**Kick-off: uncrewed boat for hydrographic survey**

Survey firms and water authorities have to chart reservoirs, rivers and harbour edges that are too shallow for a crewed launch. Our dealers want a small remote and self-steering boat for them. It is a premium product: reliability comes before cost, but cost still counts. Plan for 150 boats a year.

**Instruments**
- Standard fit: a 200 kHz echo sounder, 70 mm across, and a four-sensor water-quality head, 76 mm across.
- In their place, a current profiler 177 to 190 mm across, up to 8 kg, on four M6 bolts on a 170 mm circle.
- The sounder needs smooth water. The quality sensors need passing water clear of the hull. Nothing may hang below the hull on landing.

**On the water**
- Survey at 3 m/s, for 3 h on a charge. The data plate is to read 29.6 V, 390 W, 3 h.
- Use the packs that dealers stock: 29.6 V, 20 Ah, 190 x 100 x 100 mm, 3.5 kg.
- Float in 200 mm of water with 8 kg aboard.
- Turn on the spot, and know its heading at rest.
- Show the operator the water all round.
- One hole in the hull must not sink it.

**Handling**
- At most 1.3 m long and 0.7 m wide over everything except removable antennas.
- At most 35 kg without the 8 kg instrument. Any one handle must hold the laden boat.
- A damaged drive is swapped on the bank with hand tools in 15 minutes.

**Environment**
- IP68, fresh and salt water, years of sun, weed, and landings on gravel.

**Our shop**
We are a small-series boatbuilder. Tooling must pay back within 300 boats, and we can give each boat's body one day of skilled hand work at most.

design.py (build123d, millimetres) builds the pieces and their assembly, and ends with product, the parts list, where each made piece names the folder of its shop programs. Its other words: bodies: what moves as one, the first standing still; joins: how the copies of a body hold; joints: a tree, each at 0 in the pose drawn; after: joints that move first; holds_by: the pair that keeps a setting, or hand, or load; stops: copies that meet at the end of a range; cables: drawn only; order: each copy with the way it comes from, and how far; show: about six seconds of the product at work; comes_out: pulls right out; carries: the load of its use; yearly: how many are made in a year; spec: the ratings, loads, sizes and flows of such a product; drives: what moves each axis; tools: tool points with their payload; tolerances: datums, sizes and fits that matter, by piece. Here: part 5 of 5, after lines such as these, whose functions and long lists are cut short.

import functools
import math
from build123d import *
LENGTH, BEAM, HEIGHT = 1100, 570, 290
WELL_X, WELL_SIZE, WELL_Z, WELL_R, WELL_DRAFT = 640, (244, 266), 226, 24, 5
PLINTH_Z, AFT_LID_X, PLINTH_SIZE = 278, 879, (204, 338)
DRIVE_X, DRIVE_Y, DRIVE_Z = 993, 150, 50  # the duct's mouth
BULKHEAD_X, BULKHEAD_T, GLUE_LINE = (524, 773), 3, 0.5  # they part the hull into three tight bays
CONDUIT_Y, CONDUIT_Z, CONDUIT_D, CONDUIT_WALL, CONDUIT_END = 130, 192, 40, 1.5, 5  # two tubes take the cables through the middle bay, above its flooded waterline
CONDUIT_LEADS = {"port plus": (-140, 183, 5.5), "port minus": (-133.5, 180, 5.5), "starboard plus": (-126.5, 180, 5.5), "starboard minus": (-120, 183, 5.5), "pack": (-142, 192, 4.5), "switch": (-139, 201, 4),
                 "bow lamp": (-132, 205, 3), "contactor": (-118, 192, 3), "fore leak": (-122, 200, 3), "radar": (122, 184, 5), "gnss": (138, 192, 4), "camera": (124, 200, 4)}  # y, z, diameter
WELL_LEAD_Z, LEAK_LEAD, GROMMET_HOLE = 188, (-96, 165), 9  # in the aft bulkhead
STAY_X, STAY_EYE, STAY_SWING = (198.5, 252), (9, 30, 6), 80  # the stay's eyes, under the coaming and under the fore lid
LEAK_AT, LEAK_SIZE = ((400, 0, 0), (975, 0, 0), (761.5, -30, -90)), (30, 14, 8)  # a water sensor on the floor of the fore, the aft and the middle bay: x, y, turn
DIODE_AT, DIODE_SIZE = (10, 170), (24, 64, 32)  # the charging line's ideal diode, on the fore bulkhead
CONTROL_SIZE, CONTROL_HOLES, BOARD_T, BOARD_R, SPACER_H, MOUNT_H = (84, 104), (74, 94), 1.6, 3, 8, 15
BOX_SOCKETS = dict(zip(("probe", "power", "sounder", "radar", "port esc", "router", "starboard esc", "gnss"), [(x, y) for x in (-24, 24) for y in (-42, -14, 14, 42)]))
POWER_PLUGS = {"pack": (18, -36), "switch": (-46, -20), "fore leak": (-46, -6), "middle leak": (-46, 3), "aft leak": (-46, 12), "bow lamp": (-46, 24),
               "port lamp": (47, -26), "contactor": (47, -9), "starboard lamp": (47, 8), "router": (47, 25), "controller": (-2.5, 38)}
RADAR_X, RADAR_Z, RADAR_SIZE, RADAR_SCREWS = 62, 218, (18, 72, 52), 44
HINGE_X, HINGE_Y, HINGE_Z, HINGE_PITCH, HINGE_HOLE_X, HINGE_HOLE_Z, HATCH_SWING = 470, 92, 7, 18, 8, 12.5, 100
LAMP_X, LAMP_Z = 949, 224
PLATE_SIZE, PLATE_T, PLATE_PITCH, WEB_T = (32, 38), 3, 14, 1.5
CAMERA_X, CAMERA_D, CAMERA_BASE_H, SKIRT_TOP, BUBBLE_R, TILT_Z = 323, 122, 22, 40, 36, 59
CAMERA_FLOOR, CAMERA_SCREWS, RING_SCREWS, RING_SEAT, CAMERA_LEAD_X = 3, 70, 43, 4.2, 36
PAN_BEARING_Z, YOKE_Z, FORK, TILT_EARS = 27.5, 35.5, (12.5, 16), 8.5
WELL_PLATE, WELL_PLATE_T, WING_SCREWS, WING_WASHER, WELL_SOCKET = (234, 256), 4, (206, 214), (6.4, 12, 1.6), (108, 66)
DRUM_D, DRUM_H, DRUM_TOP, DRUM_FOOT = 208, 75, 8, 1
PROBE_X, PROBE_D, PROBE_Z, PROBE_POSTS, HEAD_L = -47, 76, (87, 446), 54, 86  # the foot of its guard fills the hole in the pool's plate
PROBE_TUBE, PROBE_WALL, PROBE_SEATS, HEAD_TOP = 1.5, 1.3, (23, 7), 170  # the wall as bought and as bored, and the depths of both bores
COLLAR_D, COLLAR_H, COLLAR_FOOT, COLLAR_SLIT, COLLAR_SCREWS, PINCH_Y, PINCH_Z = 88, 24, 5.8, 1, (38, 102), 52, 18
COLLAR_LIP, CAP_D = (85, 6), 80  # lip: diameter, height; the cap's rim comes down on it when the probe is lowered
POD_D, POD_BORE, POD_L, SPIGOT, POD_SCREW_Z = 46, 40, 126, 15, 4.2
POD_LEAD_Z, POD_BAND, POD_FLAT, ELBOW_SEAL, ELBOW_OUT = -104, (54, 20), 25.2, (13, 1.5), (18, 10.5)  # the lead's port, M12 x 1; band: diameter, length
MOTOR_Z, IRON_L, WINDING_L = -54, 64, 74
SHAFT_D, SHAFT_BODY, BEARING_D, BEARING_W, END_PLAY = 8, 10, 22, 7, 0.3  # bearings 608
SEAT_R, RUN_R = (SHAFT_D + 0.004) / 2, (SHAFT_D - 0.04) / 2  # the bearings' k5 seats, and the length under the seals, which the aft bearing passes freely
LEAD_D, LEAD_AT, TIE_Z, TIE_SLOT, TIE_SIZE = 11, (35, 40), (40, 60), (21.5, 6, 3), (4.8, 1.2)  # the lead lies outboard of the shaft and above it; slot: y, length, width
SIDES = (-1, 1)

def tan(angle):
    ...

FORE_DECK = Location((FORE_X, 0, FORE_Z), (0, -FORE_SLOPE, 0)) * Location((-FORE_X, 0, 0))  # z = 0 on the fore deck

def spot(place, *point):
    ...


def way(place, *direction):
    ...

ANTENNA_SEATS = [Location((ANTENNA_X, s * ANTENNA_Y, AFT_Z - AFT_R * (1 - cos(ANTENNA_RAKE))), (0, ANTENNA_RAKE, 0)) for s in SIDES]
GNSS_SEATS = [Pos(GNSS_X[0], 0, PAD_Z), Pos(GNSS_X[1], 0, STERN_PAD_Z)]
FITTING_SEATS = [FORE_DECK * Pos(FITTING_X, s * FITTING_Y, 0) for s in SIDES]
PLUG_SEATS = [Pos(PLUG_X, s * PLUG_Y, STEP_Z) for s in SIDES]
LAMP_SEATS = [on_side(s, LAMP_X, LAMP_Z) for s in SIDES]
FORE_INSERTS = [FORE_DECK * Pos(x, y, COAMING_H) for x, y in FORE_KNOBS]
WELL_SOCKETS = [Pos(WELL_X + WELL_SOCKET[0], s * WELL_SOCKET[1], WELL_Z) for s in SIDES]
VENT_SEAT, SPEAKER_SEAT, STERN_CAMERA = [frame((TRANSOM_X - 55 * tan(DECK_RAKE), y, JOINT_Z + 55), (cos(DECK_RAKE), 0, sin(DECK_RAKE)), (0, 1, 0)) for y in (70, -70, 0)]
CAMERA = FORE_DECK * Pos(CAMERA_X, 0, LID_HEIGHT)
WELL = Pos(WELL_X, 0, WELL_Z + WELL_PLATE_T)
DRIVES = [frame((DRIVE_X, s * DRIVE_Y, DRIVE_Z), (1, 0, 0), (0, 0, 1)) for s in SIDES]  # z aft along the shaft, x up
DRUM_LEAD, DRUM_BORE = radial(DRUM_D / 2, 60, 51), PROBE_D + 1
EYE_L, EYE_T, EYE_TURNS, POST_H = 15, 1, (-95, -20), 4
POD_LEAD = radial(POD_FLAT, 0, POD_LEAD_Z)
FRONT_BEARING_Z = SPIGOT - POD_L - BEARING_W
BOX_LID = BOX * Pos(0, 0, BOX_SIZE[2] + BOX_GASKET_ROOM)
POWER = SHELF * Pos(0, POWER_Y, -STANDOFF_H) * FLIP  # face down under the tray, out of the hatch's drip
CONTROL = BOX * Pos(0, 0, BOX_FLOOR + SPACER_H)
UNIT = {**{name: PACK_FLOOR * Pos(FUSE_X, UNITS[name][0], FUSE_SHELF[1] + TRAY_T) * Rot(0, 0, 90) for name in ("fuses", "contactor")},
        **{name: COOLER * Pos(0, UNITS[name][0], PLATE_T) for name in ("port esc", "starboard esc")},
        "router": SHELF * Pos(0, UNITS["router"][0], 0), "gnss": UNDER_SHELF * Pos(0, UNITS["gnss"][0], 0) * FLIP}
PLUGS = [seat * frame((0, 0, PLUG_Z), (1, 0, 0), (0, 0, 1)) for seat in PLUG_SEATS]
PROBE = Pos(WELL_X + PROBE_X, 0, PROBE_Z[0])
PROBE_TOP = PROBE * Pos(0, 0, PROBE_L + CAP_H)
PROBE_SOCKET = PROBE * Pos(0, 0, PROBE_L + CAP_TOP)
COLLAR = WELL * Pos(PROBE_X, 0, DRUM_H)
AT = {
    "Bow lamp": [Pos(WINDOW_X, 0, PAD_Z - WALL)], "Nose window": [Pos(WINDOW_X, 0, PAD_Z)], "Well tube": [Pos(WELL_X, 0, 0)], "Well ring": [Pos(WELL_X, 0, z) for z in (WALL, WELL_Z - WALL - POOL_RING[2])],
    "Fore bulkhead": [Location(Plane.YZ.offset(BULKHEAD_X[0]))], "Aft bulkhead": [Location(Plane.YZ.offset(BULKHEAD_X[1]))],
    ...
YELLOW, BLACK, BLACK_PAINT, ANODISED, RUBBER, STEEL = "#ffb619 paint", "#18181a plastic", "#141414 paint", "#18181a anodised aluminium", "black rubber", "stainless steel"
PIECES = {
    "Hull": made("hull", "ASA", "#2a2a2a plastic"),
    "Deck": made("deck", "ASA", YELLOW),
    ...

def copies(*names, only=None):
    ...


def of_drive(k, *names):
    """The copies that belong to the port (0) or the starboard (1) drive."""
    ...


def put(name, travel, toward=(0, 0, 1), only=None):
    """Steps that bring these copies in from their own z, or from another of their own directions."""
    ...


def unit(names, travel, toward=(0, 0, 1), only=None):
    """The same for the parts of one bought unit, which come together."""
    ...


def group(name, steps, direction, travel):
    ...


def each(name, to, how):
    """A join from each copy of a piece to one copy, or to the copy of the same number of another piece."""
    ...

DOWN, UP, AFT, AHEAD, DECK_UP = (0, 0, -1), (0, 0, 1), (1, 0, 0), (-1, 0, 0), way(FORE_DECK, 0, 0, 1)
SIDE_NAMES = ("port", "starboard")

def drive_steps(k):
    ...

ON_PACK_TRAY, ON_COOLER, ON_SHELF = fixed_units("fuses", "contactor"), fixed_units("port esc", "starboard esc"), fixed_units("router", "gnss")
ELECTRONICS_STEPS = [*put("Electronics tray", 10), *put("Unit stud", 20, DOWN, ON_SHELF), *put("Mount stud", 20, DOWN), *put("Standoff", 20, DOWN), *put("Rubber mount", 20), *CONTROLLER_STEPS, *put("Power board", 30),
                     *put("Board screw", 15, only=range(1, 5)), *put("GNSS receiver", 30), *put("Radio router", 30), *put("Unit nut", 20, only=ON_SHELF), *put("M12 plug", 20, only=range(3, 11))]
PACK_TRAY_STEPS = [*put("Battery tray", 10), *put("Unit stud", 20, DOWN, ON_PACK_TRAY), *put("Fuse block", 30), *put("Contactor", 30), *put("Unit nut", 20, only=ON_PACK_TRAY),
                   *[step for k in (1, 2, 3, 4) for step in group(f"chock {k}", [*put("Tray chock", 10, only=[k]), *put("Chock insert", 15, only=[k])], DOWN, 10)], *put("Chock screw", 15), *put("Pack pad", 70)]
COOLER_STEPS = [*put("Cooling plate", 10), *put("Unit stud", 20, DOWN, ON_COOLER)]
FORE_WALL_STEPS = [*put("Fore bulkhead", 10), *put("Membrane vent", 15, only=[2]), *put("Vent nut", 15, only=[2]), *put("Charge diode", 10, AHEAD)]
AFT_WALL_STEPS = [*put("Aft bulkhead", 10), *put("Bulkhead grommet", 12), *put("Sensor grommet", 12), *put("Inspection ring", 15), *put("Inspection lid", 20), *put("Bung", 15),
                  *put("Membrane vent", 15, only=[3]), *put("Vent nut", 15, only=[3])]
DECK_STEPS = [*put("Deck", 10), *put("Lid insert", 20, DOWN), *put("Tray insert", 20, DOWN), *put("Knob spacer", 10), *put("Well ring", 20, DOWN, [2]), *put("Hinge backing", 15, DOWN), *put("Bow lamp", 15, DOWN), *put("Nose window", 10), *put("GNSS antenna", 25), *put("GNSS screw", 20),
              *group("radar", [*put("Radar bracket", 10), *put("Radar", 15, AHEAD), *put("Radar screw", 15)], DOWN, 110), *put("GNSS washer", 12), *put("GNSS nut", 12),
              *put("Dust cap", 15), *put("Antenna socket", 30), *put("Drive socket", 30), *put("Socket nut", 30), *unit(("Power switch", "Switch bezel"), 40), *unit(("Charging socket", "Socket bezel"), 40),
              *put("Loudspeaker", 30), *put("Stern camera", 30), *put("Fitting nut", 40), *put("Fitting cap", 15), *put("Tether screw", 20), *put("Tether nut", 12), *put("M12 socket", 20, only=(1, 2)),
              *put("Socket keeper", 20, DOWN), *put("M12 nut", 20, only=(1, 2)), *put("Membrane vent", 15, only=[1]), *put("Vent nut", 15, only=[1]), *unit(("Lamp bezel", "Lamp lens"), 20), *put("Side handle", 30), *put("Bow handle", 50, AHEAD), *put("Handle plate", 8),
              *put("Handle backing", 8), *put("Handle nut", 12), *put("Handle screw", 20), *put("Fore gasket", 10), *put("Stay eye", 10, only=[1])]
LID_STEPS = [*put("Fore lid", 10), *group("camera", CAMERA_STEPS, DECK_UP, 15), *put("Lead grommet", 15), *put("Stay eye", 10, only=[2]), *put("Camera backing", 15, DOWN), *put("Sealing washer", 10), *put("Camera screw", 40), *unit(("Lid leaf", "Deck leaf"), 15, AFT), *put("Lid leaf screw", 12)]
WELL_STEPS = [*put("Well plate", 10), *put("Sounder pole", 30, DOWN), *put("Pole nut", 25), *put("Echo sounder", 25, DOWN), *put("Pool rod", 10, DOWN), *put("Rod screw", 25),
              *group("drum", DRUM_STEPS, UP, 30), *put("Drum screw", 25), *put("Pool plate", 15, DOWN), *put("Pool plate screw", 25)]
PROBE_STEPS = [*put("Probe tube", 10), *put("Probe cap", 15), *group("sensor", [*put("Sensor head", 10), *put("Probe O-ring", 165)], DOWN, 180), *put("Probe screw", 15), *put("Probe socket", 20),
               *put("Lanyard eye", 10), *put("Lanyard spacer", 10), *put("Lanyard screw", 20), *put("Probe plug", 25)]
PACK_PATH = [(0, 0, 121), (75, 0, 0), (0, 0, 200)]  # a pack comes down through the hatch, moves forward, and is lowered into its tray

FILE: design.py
ORDER = [*put("Hull", 10), *put("Hull insert", 20, DOWN), *put("Skid", 20, DOWN), *put("Aft skid", 20, DOWN), *put("Skid screw", 45), *put("Drain socket", 15), *put("Drain screw", 20), *put("Drain plug", 15),
         *put("Heel block", 40, AFT), *put("Heel screw", 30), *put("Cooler screw", 25), *put("Cooler spacer", 170), {"put": ["Cooler bed-1"], "in_place": "poured"}, *group("cooler", COOLER_STEPS, UP, 170),
         *put("Cooler seal", 170), *put("Cooler nut", 170), *put("Leak sensor", 170), *put("Well ring", 170, only=[1]),
         *[step for k in (0, 1) for step in group(f"{SIDE_NAMES[k]} frame", [*put("Tunnel frame", 10, only=[k + 1]), *put("Frame insert", 15, only=(2 * k + 1, 2 * k + 2)),
                                                                          {"put": [f"Tunnel seal-{k + 1}"], "from": AFT, "travel": 10}], DOWN, 110)],
         *group("fore wall", FORE_WALL_STEPS, UP, 170), *group("aft wall", AFT_WALL_STEPS, UP, 170),
         *put("Side float", 120), *put("Wing float", 120), {"put": ["Cross float-1"], "path": [(-30, 0, 0), (0, 0, 200)]}, *put("Conduit", 270), *group("pack tray", PACK_TRAY_STEPS, UP, 170),
         *group("deck", DECK_STEPS, UP, 140), *put("Well tube", 280), *put("Bow bumper", 250, AHEAD), *put("Fender", 900, AFT), *put("Port gland", 25, DOWN), *put("Starboard gland", 25, DOWN),
         *put("Speed controller", 290), *put("Unit nut", 290, only=ON_COOLER), *group("electronics", ELECTRONICS_STEPS, UP, 180), *put("Tray screw", 20),
         *[step for k in (0, 1) for step in group(f"{SIDE_NAMES[k]} drive", drive_steps(k), AFT, 270)], *put("Transom screw", 20), *put("Weed guard", 50, DOWN), *put("Guard screw", 15),
         *put("Guard hull screw", 20), *unit(("Drive plug", "Plug ring"), 25), *[{"put": [pack], "path": PACK_PATH} for pack in copies("Battery")], {"put": copies("Battery strap"), "in_place": "threaded"}, *put("Battery plug", 15),
         *group("fore lid", LID_STEPS, DECK_UP, 30), *put("Deck leaf screw", 25), *put("Fore knob", 25), *group("aft lid", [*put("Aft lid", 10), *put("Aft gasket", 12, DOWN)], UP, 20), *put("Aft knob", 30),
         *group("well module", WELL_STEPS, UP, 300), *put("Wing washer", 60), *put("Wing screw", 60), *put("M12 plug", 60, only=(1, 2)), *group("probe", PROBE_STEPS, UP, 350), *unit(("Antenna foot", "Antenna ferrule", "Antenna rod"), 25)]

JOINS = [
    # Bonded with structural adhesive. The bulkheads get a fillet of it all round, through the hatches; the well tube gets one at each end, from outside
    ["Deck-1", "Hull-1", "glue"], ["Fender-1", "Deck-1", "glue"], ["Bow bumper-1", "Deck-1", "glue"], ["Well ring-1", "Hull-1", "glue"], ["Well ring-2", "Deck-1", "glue"], *each("Well ring", "Well tube-1", "glue"),
    *[[wall, to, "glue"] for wall in ("Fore bulkhead-1", "Aft bulkhead-1") for to in ("Hull-1", "Deck-1", *copies("Conduit"))],
    *[join for name in ("Lid insert", "Tray insert") for join in each(name, "Deck-1", "glue")], *each("Knob spacer", "Lid insert", "glue"),
    *[join for name in ("Hull insert", "Tunnel frame", "Tray chock", "Leak sensor") for join in each(name, "Hull-1", "glue")],
    *[join for name in ("Wing float", "Cross float", "Charge diode") for join in each(name, "Fore bulkhead-1", "glue")],
    *each("Side float", "Aft bulkhead-1", "glue"), *each("Side float", "Hull-1", "glue"), ["Inspection ring-1", "Aft bulkhead-1", "glue"], *each("Tunnel seal", "Tunnel frame", "glue"),
    ["Stay eye-1", "Deck-1", "glue"], ["Stay eye-2", "Fore lid-1", "glue"], ["Fore gasket-1", "Deck-1", "glue"], ["Aft gasket-1", "Aft lid-1", "glue"],
    # Bedded in marine sealant, which also fills their screw holes in the deck
    *[join for name in ("Hinge backing", "Handle backing", "Deck leaf", "GNSS antenna", "Lamp bezel", "Nose window", "Bow lamp") for join in each(name, "Deck-1", "glue")], ["Camera backing-1", "Fore lid-1", "glue"],
    ["Drain socket-1", "Hull-1", "glue"], ["Cooler bed-1", "Hull-1", "glue"], ["Cooler bed-1", "Cooling plate-1", "glue"],
    # Stuck with tape
    *each("Pack pad", "Battery tray-1", "glue"), ["Camera board-1", "Camera base-1", "glue"],
    # The straps are drawn tight by their buckles, the inserts are melted in, and the plugs hold by their contacts
    *[join for held in ("Battery tray-1", *copies("Battery")) for join in each("Battery strap", held, "tie")], *each("Camera insert", "Camera skirt-1", "press"), *each("Chock insert", "Tray chock", "press"),
    *each("Battery plug", "Battery", "press"),
    *[[stud, sheet, "press"] for sheet, some in (("Battery tray-1", ON_PACK_TRAY), ("Cooling plate-1", ON_COOLER), ("Electronics tray-1", ON_SHELF)) for stud in copies("Unit stud", only=some)],
    *[join for name in ("Mount stud", "Standoff") for join in each(name, "Electronics tray-1", "press")], ["Light pipe-1", "Controller lid-1", "glue"],
    *[[copy, f"{to}-{k // 2 + 1}", how] for name, to, how in (("Handle nut", "Handle backing", "press"), ("Frame insert", "Tunnel frame", "press"), ("Lead tie", "Drive bracket", "tie")) for k, copy in enumerate(copies(name))],
    ["Drum grommet-1", "Drum-1", "press"], ["Lead grommet-1", "Fore lid-1", "press"], *[join for name in ("Bulkhead grommet", "Sensor grommet", "Bung") for join in each(name, "Aft bulkhead-1", "press")],
    ["Port gland-1", "Conduit-1", "press"], ["Starboard gland-1", "Conduit-2", "press"],
    # The camera's printed seats have more play than they scatter; the adhesive fills it, and sets with the yoke on the motor's shaft
    ["Pan bearing outer ring-1", "Camera base-1", "glue"], ["Pan bearing inner ring-1", "Pan yoke-1", "glue"], ["Pan motor output-1", "Pan yoke-1", "glue"], ["Camera shroud-1", "Pan yoke-1", "glue"],
    *[[copy, "Tilt cradle-1", "glue"] for copy in ("Tilt motor output-1", "Tilt pin-1", "Camera module-1")],
    ["Probe cap-1", "Probe tube-1", "weld"], *each("Antenna ferrule", "Antenna foot", "glue"), *each("Antenna rod", "Antenna ferrule", "glue"),
    # The drive pin is a light fit, and the propeller's hub shuts it in
    *each("Stator", "Motor pod", "glue"), *each("Rotor", "Drive shaft", "glue"), *each("Drive pin", "Drive shaft", "press"),
    *[[copy, f"{to}-{k + 1}", "press"] for k in (0, 1) for name, to in (("Shaft bearing inner ring", "Drive shaft"), ("Shaft seal", "Spider")) for copy in of_drive(k, name)],
]


def cable(d, finish, *bends, body="hull", loose=False):
    """Straight runs past these corners, bent to over three diameters, or one even sweep if it hangs loose. A body's name hands the rest on to that body."""
    points = []
    for p in bends:
        if isinstance(p, str):
            body = p
        else:
            points.append((body, Vector(p)))
    ways = [(b - a).normalized() for (_, a), (_, b) in zip(points, points[1:])]
    through = [(*points[0], ways[0])]
    for (on, p), (_, q), a, b in zip(points[1:], points[2:], ways, ways[1:]):
        leg = 3.2 * d * tan(a.get_angle(b) / 2)
        through += [(on, (p + q) / 2, b)] if loose else [(on, p - a * leg, a), (on, p + b * leg, b)] if leg > 0.1 else [(on, p, a)]
    through = through[:-1] if loose else through
    return {"d": d, "finish": finish, "through": [[on, tuple(p), tuple(v)] for on, p, v in [*through, (*points[-1], ways[-1])]]}


def rise(end, z):
    """From a terminal straight up, or down, to that height."""
    return [end, (*end[:2], z)]


def drop(end, z):
    return rise(end, z)[::-1]


def past_well(name, finish, before, after, ahead=36, astern=26, body="hull"):
    """A lead from the fore bay, straight through its hole in a gland and through the conduit, into the aft bay."""
    y, z, d = CONDUIT_LEADS[name]
    return cable(d, finish, *before, (BULKHEAD_X[0] - ahead, y, z), (BULKHEAD_X[1] + BULKHEAD_T + astern, y, z), *after, body=body)


def on_fuses(column, row):
    """One of the sleeves in the fuse block's cover: columns from port, rows from the bow."""
    return on_unit("fuses", 13 * (column - 2.5), 13 * (1 - row), 30)


def on_unit(name, *point):
    return spot(UNIT[name], *point)


def on_power(name):
    return spot(POWER, *POWER_PLUGS[name], BOARD_T + 7)


def on_box(name):
    return spot(BOX_LID, *BOX_SOCKETS[name], PLATE_T + 36)


def on_leak(k):
    return spot(AT["Leak sensor"][k], 10, 0, LEAK_SIZE[2])


def in_camera(*points):
    return [spot(CAMERA, *p) for p in points]


def arch(d, finish, start, z, end):
    return cable(d, finish, *rise(start, z), *drop(end, z))


def drive_lead(s):
    """From the plug on the stern step round the fender, along the bracket and through the tunnel frame's notch, to the pod."""
    end, y, z = spot(PLUGS[s > 0], 0, 0, 88), s * (DRIVE_Y + LEAD_AT[0]), DRIVE_Z + LEAD_AT[1]
    outlet = spot(DRIVES[s > 0] * POD_LEAD, ELBOW_OUT[0], 0, ELBOW_OUT[1])
    return cable(LEAD_D, RUBBER, end, (end[0] + 25, *end[1:]), (LENGTH + 80, end[1], 196), (LENGTH + 56, y, 124), (LENGTH + 14, y, z), (LENGTH - 60, y, z), (DRIVE_X - 4, y, z), (DRIVE_X - 38, y, z), (outlet[0] + 20, *outlet[1:]), outlet, loose=True)


def phase_lead(drive, start, end):
    """One arc from the penetrator's foot to the winding, in the room ahead of the stator."""
    a, b = Vector(spot(drive * POD_LEAD, *start, -5.5)), Vector(spot(drive, *end, MOTOR_Z - WINDING_L / 2))
    inward, chord = Vector(way(drive, -1, 0, 0)), (b - a).normalized()
    return {"d": 4, "finish": "copper", "through": [["hull", tuple(a), tuple(inward)], ["hull", tuple(b), tuple(chord * 2 * chord.dot(inward) - inward)]]}


def box_lead(x, y):
    """A ribbon from a socket in the controller's lid to its plug on the board, folded back on itself so that the lid can be laid aside."""
    s, tail, head = -math.copysign(1, x), PLATE_T - 14, BOARD_T + 4
    return cable(1.2, GREY, *[spot(BOX_LID, x + s * u, y + s * v, tail + w) for u, v, w in ((0, 0, 0), (0, 0, -4), (46, 3, -4), (46, 12, -7), (0, 0, -8))], spot(CONTROL, x, y, head))


def lid_stay():
    """A cord that hangs in a loop under the shut lid, and comes taut before the camera meets the probe."""
    fixed, moving = [Vector(spot(eye, 0, 0, STAY_EYE[2] - 2)) for eye in AT["Stay eye"]]
    pin = Vector(spot(FORE_DECK, HINGE_X, 0, HINGE_Z))
    taut = (pin + (moving - pin).rotate(Axis.Y, STAY_SWING) - fixed).length
    z = (fixed.Z + moving.Z + moving.X - fixed.X - taut) / 2 - 3
    return cable(2, "black fabric", *rise(tuple(fixed), z), "fore lid", *drop(tuple(moving), z))


RED, GREY, COAX = "red rubber", "grey rubber", "brown plastic"
PACK_POLES = [[spot(p, 0, s * 6, 14) for s in SIDES] for p in AT["Battery plug"]]
LANYARD_ENDS = [[spot(eye, EYE_L + out, 0, 2) for out in (0, reach)] for eye, reach in zip(AT["Lanyard eye"], (22, 7))]
STERN_INLETS, ANTENNA_INLETS, WELL_INLETS = [[spot(p, 0, 0, z) for p in seats] for seats, z in ((PLUG_SEATS, -24), (ANTENNA_SEATS, -22), (WELL_SOCKETS, -14))]

# Rails
#   29.6 V (33.6 V full): both packs in parallel, each by a short 6 mm2 pair and a 60 A fuse, on the fuse block's bus, which takes current both ways. Their protection boards limit what flows between them.
#   Drives: from the bus through the contactor and back to the block, then by a 50 A fuse and a 6 mm2 pair to each speed controller, 40 A at peak.
#   Charging, 20 A: the capped socket to starboard, by 4 mm2 through an ideal diode, which keeps the socket dead and gives off 0.8 W, and a 30 A fuse, onto the bus and so into both packs.
#   29.6 V, 3 A: the block's 5 A fuse to the power board's fuse and the deck switch. That switch is the stop: it takes the coil's supply away, and the contactor opens.
#   12 V, 3 A: the power board's main converter, for contactor coil, router with both cameras, and the 5 V converter: 19 W in all. No lead of it leaves the hull.
#   12 V, 1 A, for the lamps: a short-proof converter of their own, and a resetting fuse for each of the three, so that a crushed lamp takes out nothing else.
#   12 V, 1 A, twice: two short-proof converters of their own, one for the sounder or a profiler, one for probe and radar. Each of the three ports has a resetting fuse on the control board.
#   5 V, 1 A: for the control board and the GNSS receiver with its domes. 3.3 V, 0.3 A: the control board's regulator.
# Motors and sensors
#   Each propeller motor: its speed controller, 3 x 6 mm2 through the stern socket and plug; no brake, and no encoder (sensorless). Both controllers hang on the control board's CAN bus.
#   Pan and tilt steppers with their home switches, and the camera module: the camera board, which the router feeds through the lead at the hatch's hinge. It feeds the stern camera too.
#   Radar: CAN. Sounder: RS232. Probe: RS485. GNSS receiver and router: serial. Each has an M12 plug of its own on the controller's lid.
#   The three leak sensors: the power board, and from there an input of the control board, which warns the shore and turns for home. Loudspeaker: the router.
#   Contactor coil and lamps: low-side switches on the power board, set by the control board. The coil drops on the deck switch or the remote's stop.
#   On the power board only plugs that do the same job are alike: pack VH 2, switch VH 3, lamps XH 2, contactor XH 3, router XH 4, controller XH 8, leak sensors PH 2.
#   When the radio link is lost the boat keeps its drives: it finishes its line or returns home, and logs its survey in the control board's flash memory.
CABLES = [
    *[arch(5.5, colour, PACK_POLES[k][pole], 164 + 7 * k, on_fuses(4 * k + pole, 0)) for k in (0, 1) for pole, colour in enumerate((RED, RUBBER))],
    arch(8, GREY, spot(FITTING_SEATS[1], 0, 0, -32), 215, spot(AT["Charge diode"][0], -DIODE_SIZE[0] / 2, 16, DIODE_SIZE[2] / 2)),
    cable(8, GREY, (BULKHEAD_X[0] - DIODE_SIZE[0], on_fuses(5, 2)[1], DIODE_AT[1]), *drop(on_fuses(5, 2), DIODE_AT[1])),
    *[arch(7, RED, on_fuses(4 + k, 1), 167 - 9 * k, on_unit("contactor", 0, 11 - 22 * k, 58)) for k in (0, 1)],
    *[past_well(f"{side} {sign}", colour, rise(on_fuses(k, 2), CONDUIT_LEADS[f"{side} {sign}"][1]), [(x, y, 62), *drop(on_unit(f"{side} esc", -30, pole, 26), 62)], astern=x - BULKHEAD_X[1] - BULKHEAD_T)
      for k, (colour, side, sign, pole, x, y) in enumerate(((RED, "port", "plus", -10, 800, -76), (RUBBER, "port", "minus", 10, 800, -62), (RED, "starboard", "plus", -10, 807, -44), (RUBBER, "starboard", "minus", 10, 807, -24)))],
    # The stern sockets' leads reach out of the aft hatch, and plug into the speed controllers
    *[cable(10, RUBBER, *rise(on_unit(f"{side} esc", 30, 0, 26), 72), (990, s * 62, 72), (985, s * 90, 172), *drop(inlet, 172)) for s, side, inlet in zip(SIDES, SIDE_NAMES, STERN_INLETS)],
    *[drive_lead(s) for s in SIDES],
    *[phase_lead(drive, start, end) for drive in DRIVES for start, end in (((1.2, 2.1), (7, -14)), ((1.2, -2.1), (8, 13)), ((-2.4, 0), (0, 15.5)))],
    # Each lead from the boat to the tray's underside hangs in a loop that lets the tray be lifted 200 mm, clear of the hatch, where its plugs are seen and reached
    past_well("pack", GREY, rise(on_fuses(0, 1), CONDUIT_Z), [(814, -86, 84), *drop(on_power("pack"), 84)], astern=38),
    past_well("switch", GREY, [*rise(spot(FITTING_SEATS[0], 0, 0, -32), 218), (468, -158, 210)], [(820, -96, 92), *drop(on_power("switch"), 92)], astern=44),
    past_well("bow lamp", GREY, [*rise(spot(AT["Bow lamp"][0], 0, -30, -7), 246), (60, -64, 232)], [(828, -112, 100), *drop(on_power("bow lamp"), 100)], 324, 52),
    past_well("contactor", GREY, [on_unit("contactor", 0, -22, 33), on_unit("contactor", 0, -33, 33), (437, 56, 178)], [(794, -56, 176), (794, -8, 76), *drop(on_power("contactor"), 76)], astern=18),
    past_well("fore leak", GREY, [*rise(on_leak(0), 30), (437.5, -108, 30), (437.5, -108, 200)], [(789, -50, 200), (789, -44, 80), *drop(on_power("fore leak"), 80)], astern=12),
    cable(3, GREY, *rise(on_leak(1), 94), (960, 80, 94), (860, 80, 94), (852, -62, 94), *drop(on_power("aft leak"), 94)),
    cable(3, GREY, *rise(on_leak(2), 30), (757, LEAK_LEAD[0], 80), (757, *LEAK_LEAD), (787, *LEAK_LEAD), (783, -80, 50), (820, -60, 50), *drop(on_power("middle leak"), 56)),
    *[cable(3, GREY, spot(seat, 0, 0, -9), (LAMP_X, s * 135, LAMP_Z - 2), (962, s * 120, 112 - 3 * s), *drop(on_power(f"{side} lamp"), 110 - 5 * s)) for s, side, seat in zip(SIDES, SIDE_NAMES, LAMP_SEATS)],
    cable(3.5, GREY, *rise(on_power("router"), 119), (952, -75, 119), (952, -72, 196), *drop(on_unit("router", 26, 0, 29), 196)),
    cable(5, GREY, *rise(on_power("controller"), 108), (850, 0, 108), (808, 10, 108), (808, 26, 264), *drop(on_box("power"), 264)),
    *[cable(4, GREY, *rise(on_box(f"{side} esc"), 262), (952, y, 262), (952, s * 10, 52), *drop(on_unit(f"{side} esc", 30, -s * 14, 26), 52)) for s, side, y in zip(SIDES, SIDE_NAMES, (-12, 54))],
    arch(4, GREY, on_box("router"), 268, on_unit("router", -26, 0, 29)),
    cable(4, GREY, *rise(on_box("gnss"), 262), (952, 82, 262), (952, 70, 104), *drop(on_unit("gnss", 23, -7, 23), 104)),
    cable(4, GREY, *rise(on_unit("router", -26, -14, 29), 232), (1020, -70, 232), spot(SPEAKER_SEAT, 0, 0, -38), spot(SPEAKER_SEAT, 0, 0, -22)),
    cable(4, GREY, *rise(on_unit("router", 0, 0, 29), 208), (AFT_LID_X, -42, 208), (1012, -42, 208), spot(STERN_CAMERA, 0, 0, -38), spot(STERN_CAMERA, 0, 0, -22)),
    past_well("radar", GREY, [(RADAR_X, 0, 198), (100, 0, 198)], [(802, 100, 264), *drop(on_box("radar"), 264)], 324),
    *[cable(5, GREY, *rise(inlet, WELL_LEAD_Z), (798, inlet[1], WELL_LEAD_Z), (802, inlet[1], 264), *drop(on_box(name), 264)) for inlet, name in zip(WELL_INLETS, ("probe", "sounder"))],
    *[box_lead(x, y) for x, y in BOX_SOCKETS.values()],
    past_well("gnss", COAX, rise(spot(GNSS_SEATS[0], 0, 0, -14), 225), [(808, 100, 84), *drop(on_unit("gnss", -23, -7, 23), 84)], 304),
    cable(4, COAX, *rise(spot(GNSS_SEATS[1], 0, 0, -14), 110), *drop(on_unit("gnss", 23, 7, 23), 110)),
    *[cable(4, COAX, *rise(inlet, 222), (966, s * 14 - 72, 222), *drop(on_unit("router", 26, s * 14, 29), 222)) for s, inlet in zip(SIDES, ANTENNA_INLETS)],

    past_well("camera", GREY, [*in_camera((-32, 16, 5.5), (-22, 16, 5.5), (4, 32, 18), (CAMERA_LEAD_X, 0, 18), (CAMERA_LEAD_X, 0, -24), (50, -80, -24), (95, -90, -24)), "hull", (440, 100, 232)],
              [(816, -30, 204), *drop(on_unit("router", -26, 14, 29), 204)], astern=40, body="fore lid"),
    *[cable(1.5, GREY, "fore lid", *in_camera((-32, y, 7), (-10, y, 9))) for y in (-1, 1)],
    # The wires to the tilt motor and the camera module lie in a loop that lets the yoke make half a turn each way
    *[cable(1.5, GREY, "fore lid", *in_camera((-32, y, 6), (-22, y, 6), (-14, y - 30, 10 + dy), (14, y - 30, 10 + dy), (20, y - 8, 10 + dy), (44, y - 8, 12)), "camera yoke", *in_camera((21, dy, 22), (21, dy, 43)), *tail)
      for y, dy, tail in ((-14, 0, in_camera((16, 20, 52), (12, 21, TILT_Z), (6, 21, TILT_Z))), (-10, 2.5, in_camera((16, 23, 50), (12, 24, TILT_Z), (6, 24, TILT_Z))),
                          (-18, -2.5, [*in_camera((22, 0, TILT_Z)), "camera head", *in_camera((13, 0, TILT_Z))]))],
    # The sounder's lead is drawn through pole and grommet before its plug is wired on
    cable(5, RUBBER, *rise(spot(AT["Echo sounder"][0], 0, 0, 14), 281), spot(WELL * DRUM_LEAD, 0, 0, -30), spot(WELL * DRUM_LEAD, 0, 0, 30), *drop(spot(WELL_SOCKETS[1], 0, 0, 36), 281)),
    cable(5, GREY, "probe", spot(PROBE, 0, 0, HEAD_TOP), spot(PROBE_SOCKET, 0, 0, -12)),
    cable(8, RUBBER, "probe", *rise(spot(PROBE_SOCKET, 0, 0, 113), 598), (566, 50, 598), "hull", (554, 80, 500), (554, 92, 425), (574, 103, 345), (615, 112, 312), (705, 110, 306), (752, 45, 308), *drop(spot(WELL_SOCKETS[0], 0, 0, 36), 312), loose=True),
    cable(1.5, STEEL, "probe", *LANYARD_ENDS[0], *[spot(PROBE_TOP, *p) for p in ((-24, -36, -25), (-12, -39, -66), (10, -40, -86), (33, -26, -88), (42, -10, -74))], *LANYARD_ENDS[1][::-1], loose=True),  # the lanyard
    lid_stay(),
]


KNOB_TURNS, PROBE_LIFT, PROBE_DROP = 11 * 360, 460, PROBE_Z[1] - WELL_Z - WELL_PLATE_T - DRUM_H - COLLAR_H - COLLAR_LIP[1]
product = {
    "name": "Hydrographic survey boat, an uncrewed surface vessel",
    "yearly": 150,
    "pieces": PIECES,
    "bodies": {
        "hull": ["Hull-1"],
        **{f"{SIDE_NAMES[k]} shaft": [*of_drive(k, "Drive shaft", "Rotor", "Shaft bearing inner ring", "Drive pin", "Propeller washer", "Propeller nut"), f"{SIDE_NAMES[k].title()} propeller-1"] for k in (0, 1)},
        "fore lid": copies("Fore lid", "Lid leaf", "Lid leaf screw", "Sealing washer", "Lead grommet", "Camera base", "Camera skirt", "Camera ring", "Camera bubble", "Bubble gasket", "Base O-ring", "Skirt O-ring",
                           "Camera backing", "Camera insert", "Camera screw", "Ring screw", "Camera board", "Pan motor", "Pan motor screw", "Pan bearing outer ring") + ["Stay eye-2"],
        "camera yoke": copies("Pan yoke", "Pan motor output", "Pan bearing inner ring", "Camera shroud", "Tilt motor", "Tilt motor screw"),
        "camera head": copies("Tilt cradle", "Tilt motor output", "Tilt pin", "Camera module"),
        "probe": copies("Probe tube", "Probe cap", "Sensor head", "Probe O-ring", "Probe screw", "Probe socket", "Probe plug", "Lanyard spacer", "Lanyard eye", "Lanyard screw"),
        **{f"knob {k + 1}": [copy] for k, copy in enumerate(copies("Fore knob"))},
    },
    "joins": JOINS,
    "joints": [
        *[{"name": f"{side} propeller", "type": "hinge", "on": "hull", "moves": f"{side} shaft", "at": spot(drive, 0, 0, MOTOR_Z), "axis": AFT} for side, drive in zip(SIDE_NAMES, DRIVES)],
        *[{"name": f"knob {k + 1}", "type": "screw", "on": "hull", "moves": f"knob {k + 1}", "at": spot(p, 0, 0, 0), "axis": DECK_UP, "pitch": 1, "range": [0, KNOB_TURNS], "comes_out": True} for k, p in enumerate(FORE_INSERTS)],
        # The probe lifts out once its lead is unplugged and the two pinch screws are eased, which lets the collar's aft half slide back; the screws have no joints here
        # Afloat, for sampling, it is lowered until its cap meets the collar: the sensors then stand 38 to 93 mm under the keel. It is drawn up flush for sounding and for landing.
        {"name": "probe", "type": "slide", "on": "hull", "moves": "probe", "at": spot(COLLAR, 0, 0, 0), "axis": UP, "range": [-PROBE_DROP, PROBE_LIFT], "comes_out": True,
         "holds_by": ["Collar half-1", "Probe tube-1"]},
        # The hinges' friction, 1.4 N m against 1.1 of weight at most, holds the lid at any angle, and the stay halts it short of the probe.
        # With the probe drawn and the stay cast off its eye, the lid goes on to the hinges' heels.
        {"name": "fore hatch", "type": "hinge", "on": "hull", "moves": "fore lid", "at": spot(FORE_DECK, HINGE_X, 0, HINGE_Z), "axis": (0, 1, 0), "range": [0, HATCH_SWING], "holds_by": ["Lid leaf-1", "Deck leaf-1"],
         "after": {**{f"knob {k}": KNOB_TURNS for k in (1, 2, 3, 4)}, "probe": PROBE_LIFT}},
        {"name": "camera pan", "type": "hinge", "on": "fore lid", "moves": "camera yoke", "at": spot(CAMERA, 0, 0, PAN_BEARING_Z), "axis": DECK_UP, "range": [-180, 180]},
        {"name": "camera tilt", "type": "hinge", "on": "camera yoke", "moves": "camera head", "at": spot(CAMERA, 0, 0, TILT_Z), "axis": (0, 1, 0), "range": [-10, 80]},
    ],
    "stops": [{"joint": "fore hatch", "at": HATCH_SWING, "between": ["Lid leaf-1", "Deck leaf-1"]}, {"joint": "probe", "at": -PROBE_DROP, "between": ["Probe cap-1", "Collar half-1"]}],
    "drives": [*[{"joint": f"{side} propeller", "by": of_drive(k, "Stator", "Rotor"), "rated": 1.08, "peak": 1.5, "speed": 45000} for k, side in enumerate(SIDE_NAMES)],
               {"joint": "camera pan", "by": ["Pan motor-1", "Pan motor output-1"], "rated": 0.03, "peak": 0.05, "speed": 60},
               {"joint": "camera tilt", "by": ["Tilt motor-1", "Tilt motor output-1"], "rated": 0.01, "peak": 0.015, "speed": 60}],
    "tools": [{"on": "Well plate-1", "at": spot(WELL, 0, 0, 0), "payload_kg": 8}],
    "cables": CABLES,
    "order": ORDER,
    "show": [{"move": {"port propeller": 1080, "starboard propeller": -1080, "camera pan": -120, "camera tilt": 20}, "seconds": 2, "steady": True},
             {"move": {"port propeller": 2160, "starboard propeller": -2160, "camera pan": 120, "camera tilt": 70}, "seconds": 2.5, "steady": True},
             {"move": {"port propeller": 1440, "starboard propeller": -2880, "camera pan": 0, "camera tilt": 0}, "seconds": 1.5, "steady": True}],
    "carries": [{"on": ["Well plate-1"], "newtons": 80}],
    "tolerances": {"Drive shaft": {"features": [{"at": [SEAT_R, 0, z + BEARING_W / 2], "size": [-0.003, 0.003], "ra": 0.4} for z in (FRONT_BEARING_Z, -SPIGOT)]},
                   **{cap: {"features": [{"at": [BEARING_D / 2, 0, BEARING_W / 2 - SPIGOT], "size": "H7", "ra": 0.8}]} for cap in ("Spider", "Nose cap")}},
    # The loads are each drive's design thrust (it pulls 150 to 165 N at rest, at 7500 rpm and 1.4 N m), and the laden boat, with a third pack, held by one handle.
    "spec": {"grams": 31000, "volts": 29.6, "watts": 390, "run_hours": 3, "ip": 68, "use": "outdoor, wet",
             "loads": [*[{"on": duct, "newtons": 185, "way": AHEAD} for duct in copies("Duct")], *[{"on": handle, "newtons": 417, "way": UP} for handle in ("Side handle-1", "Bow handle-1")]]},
}
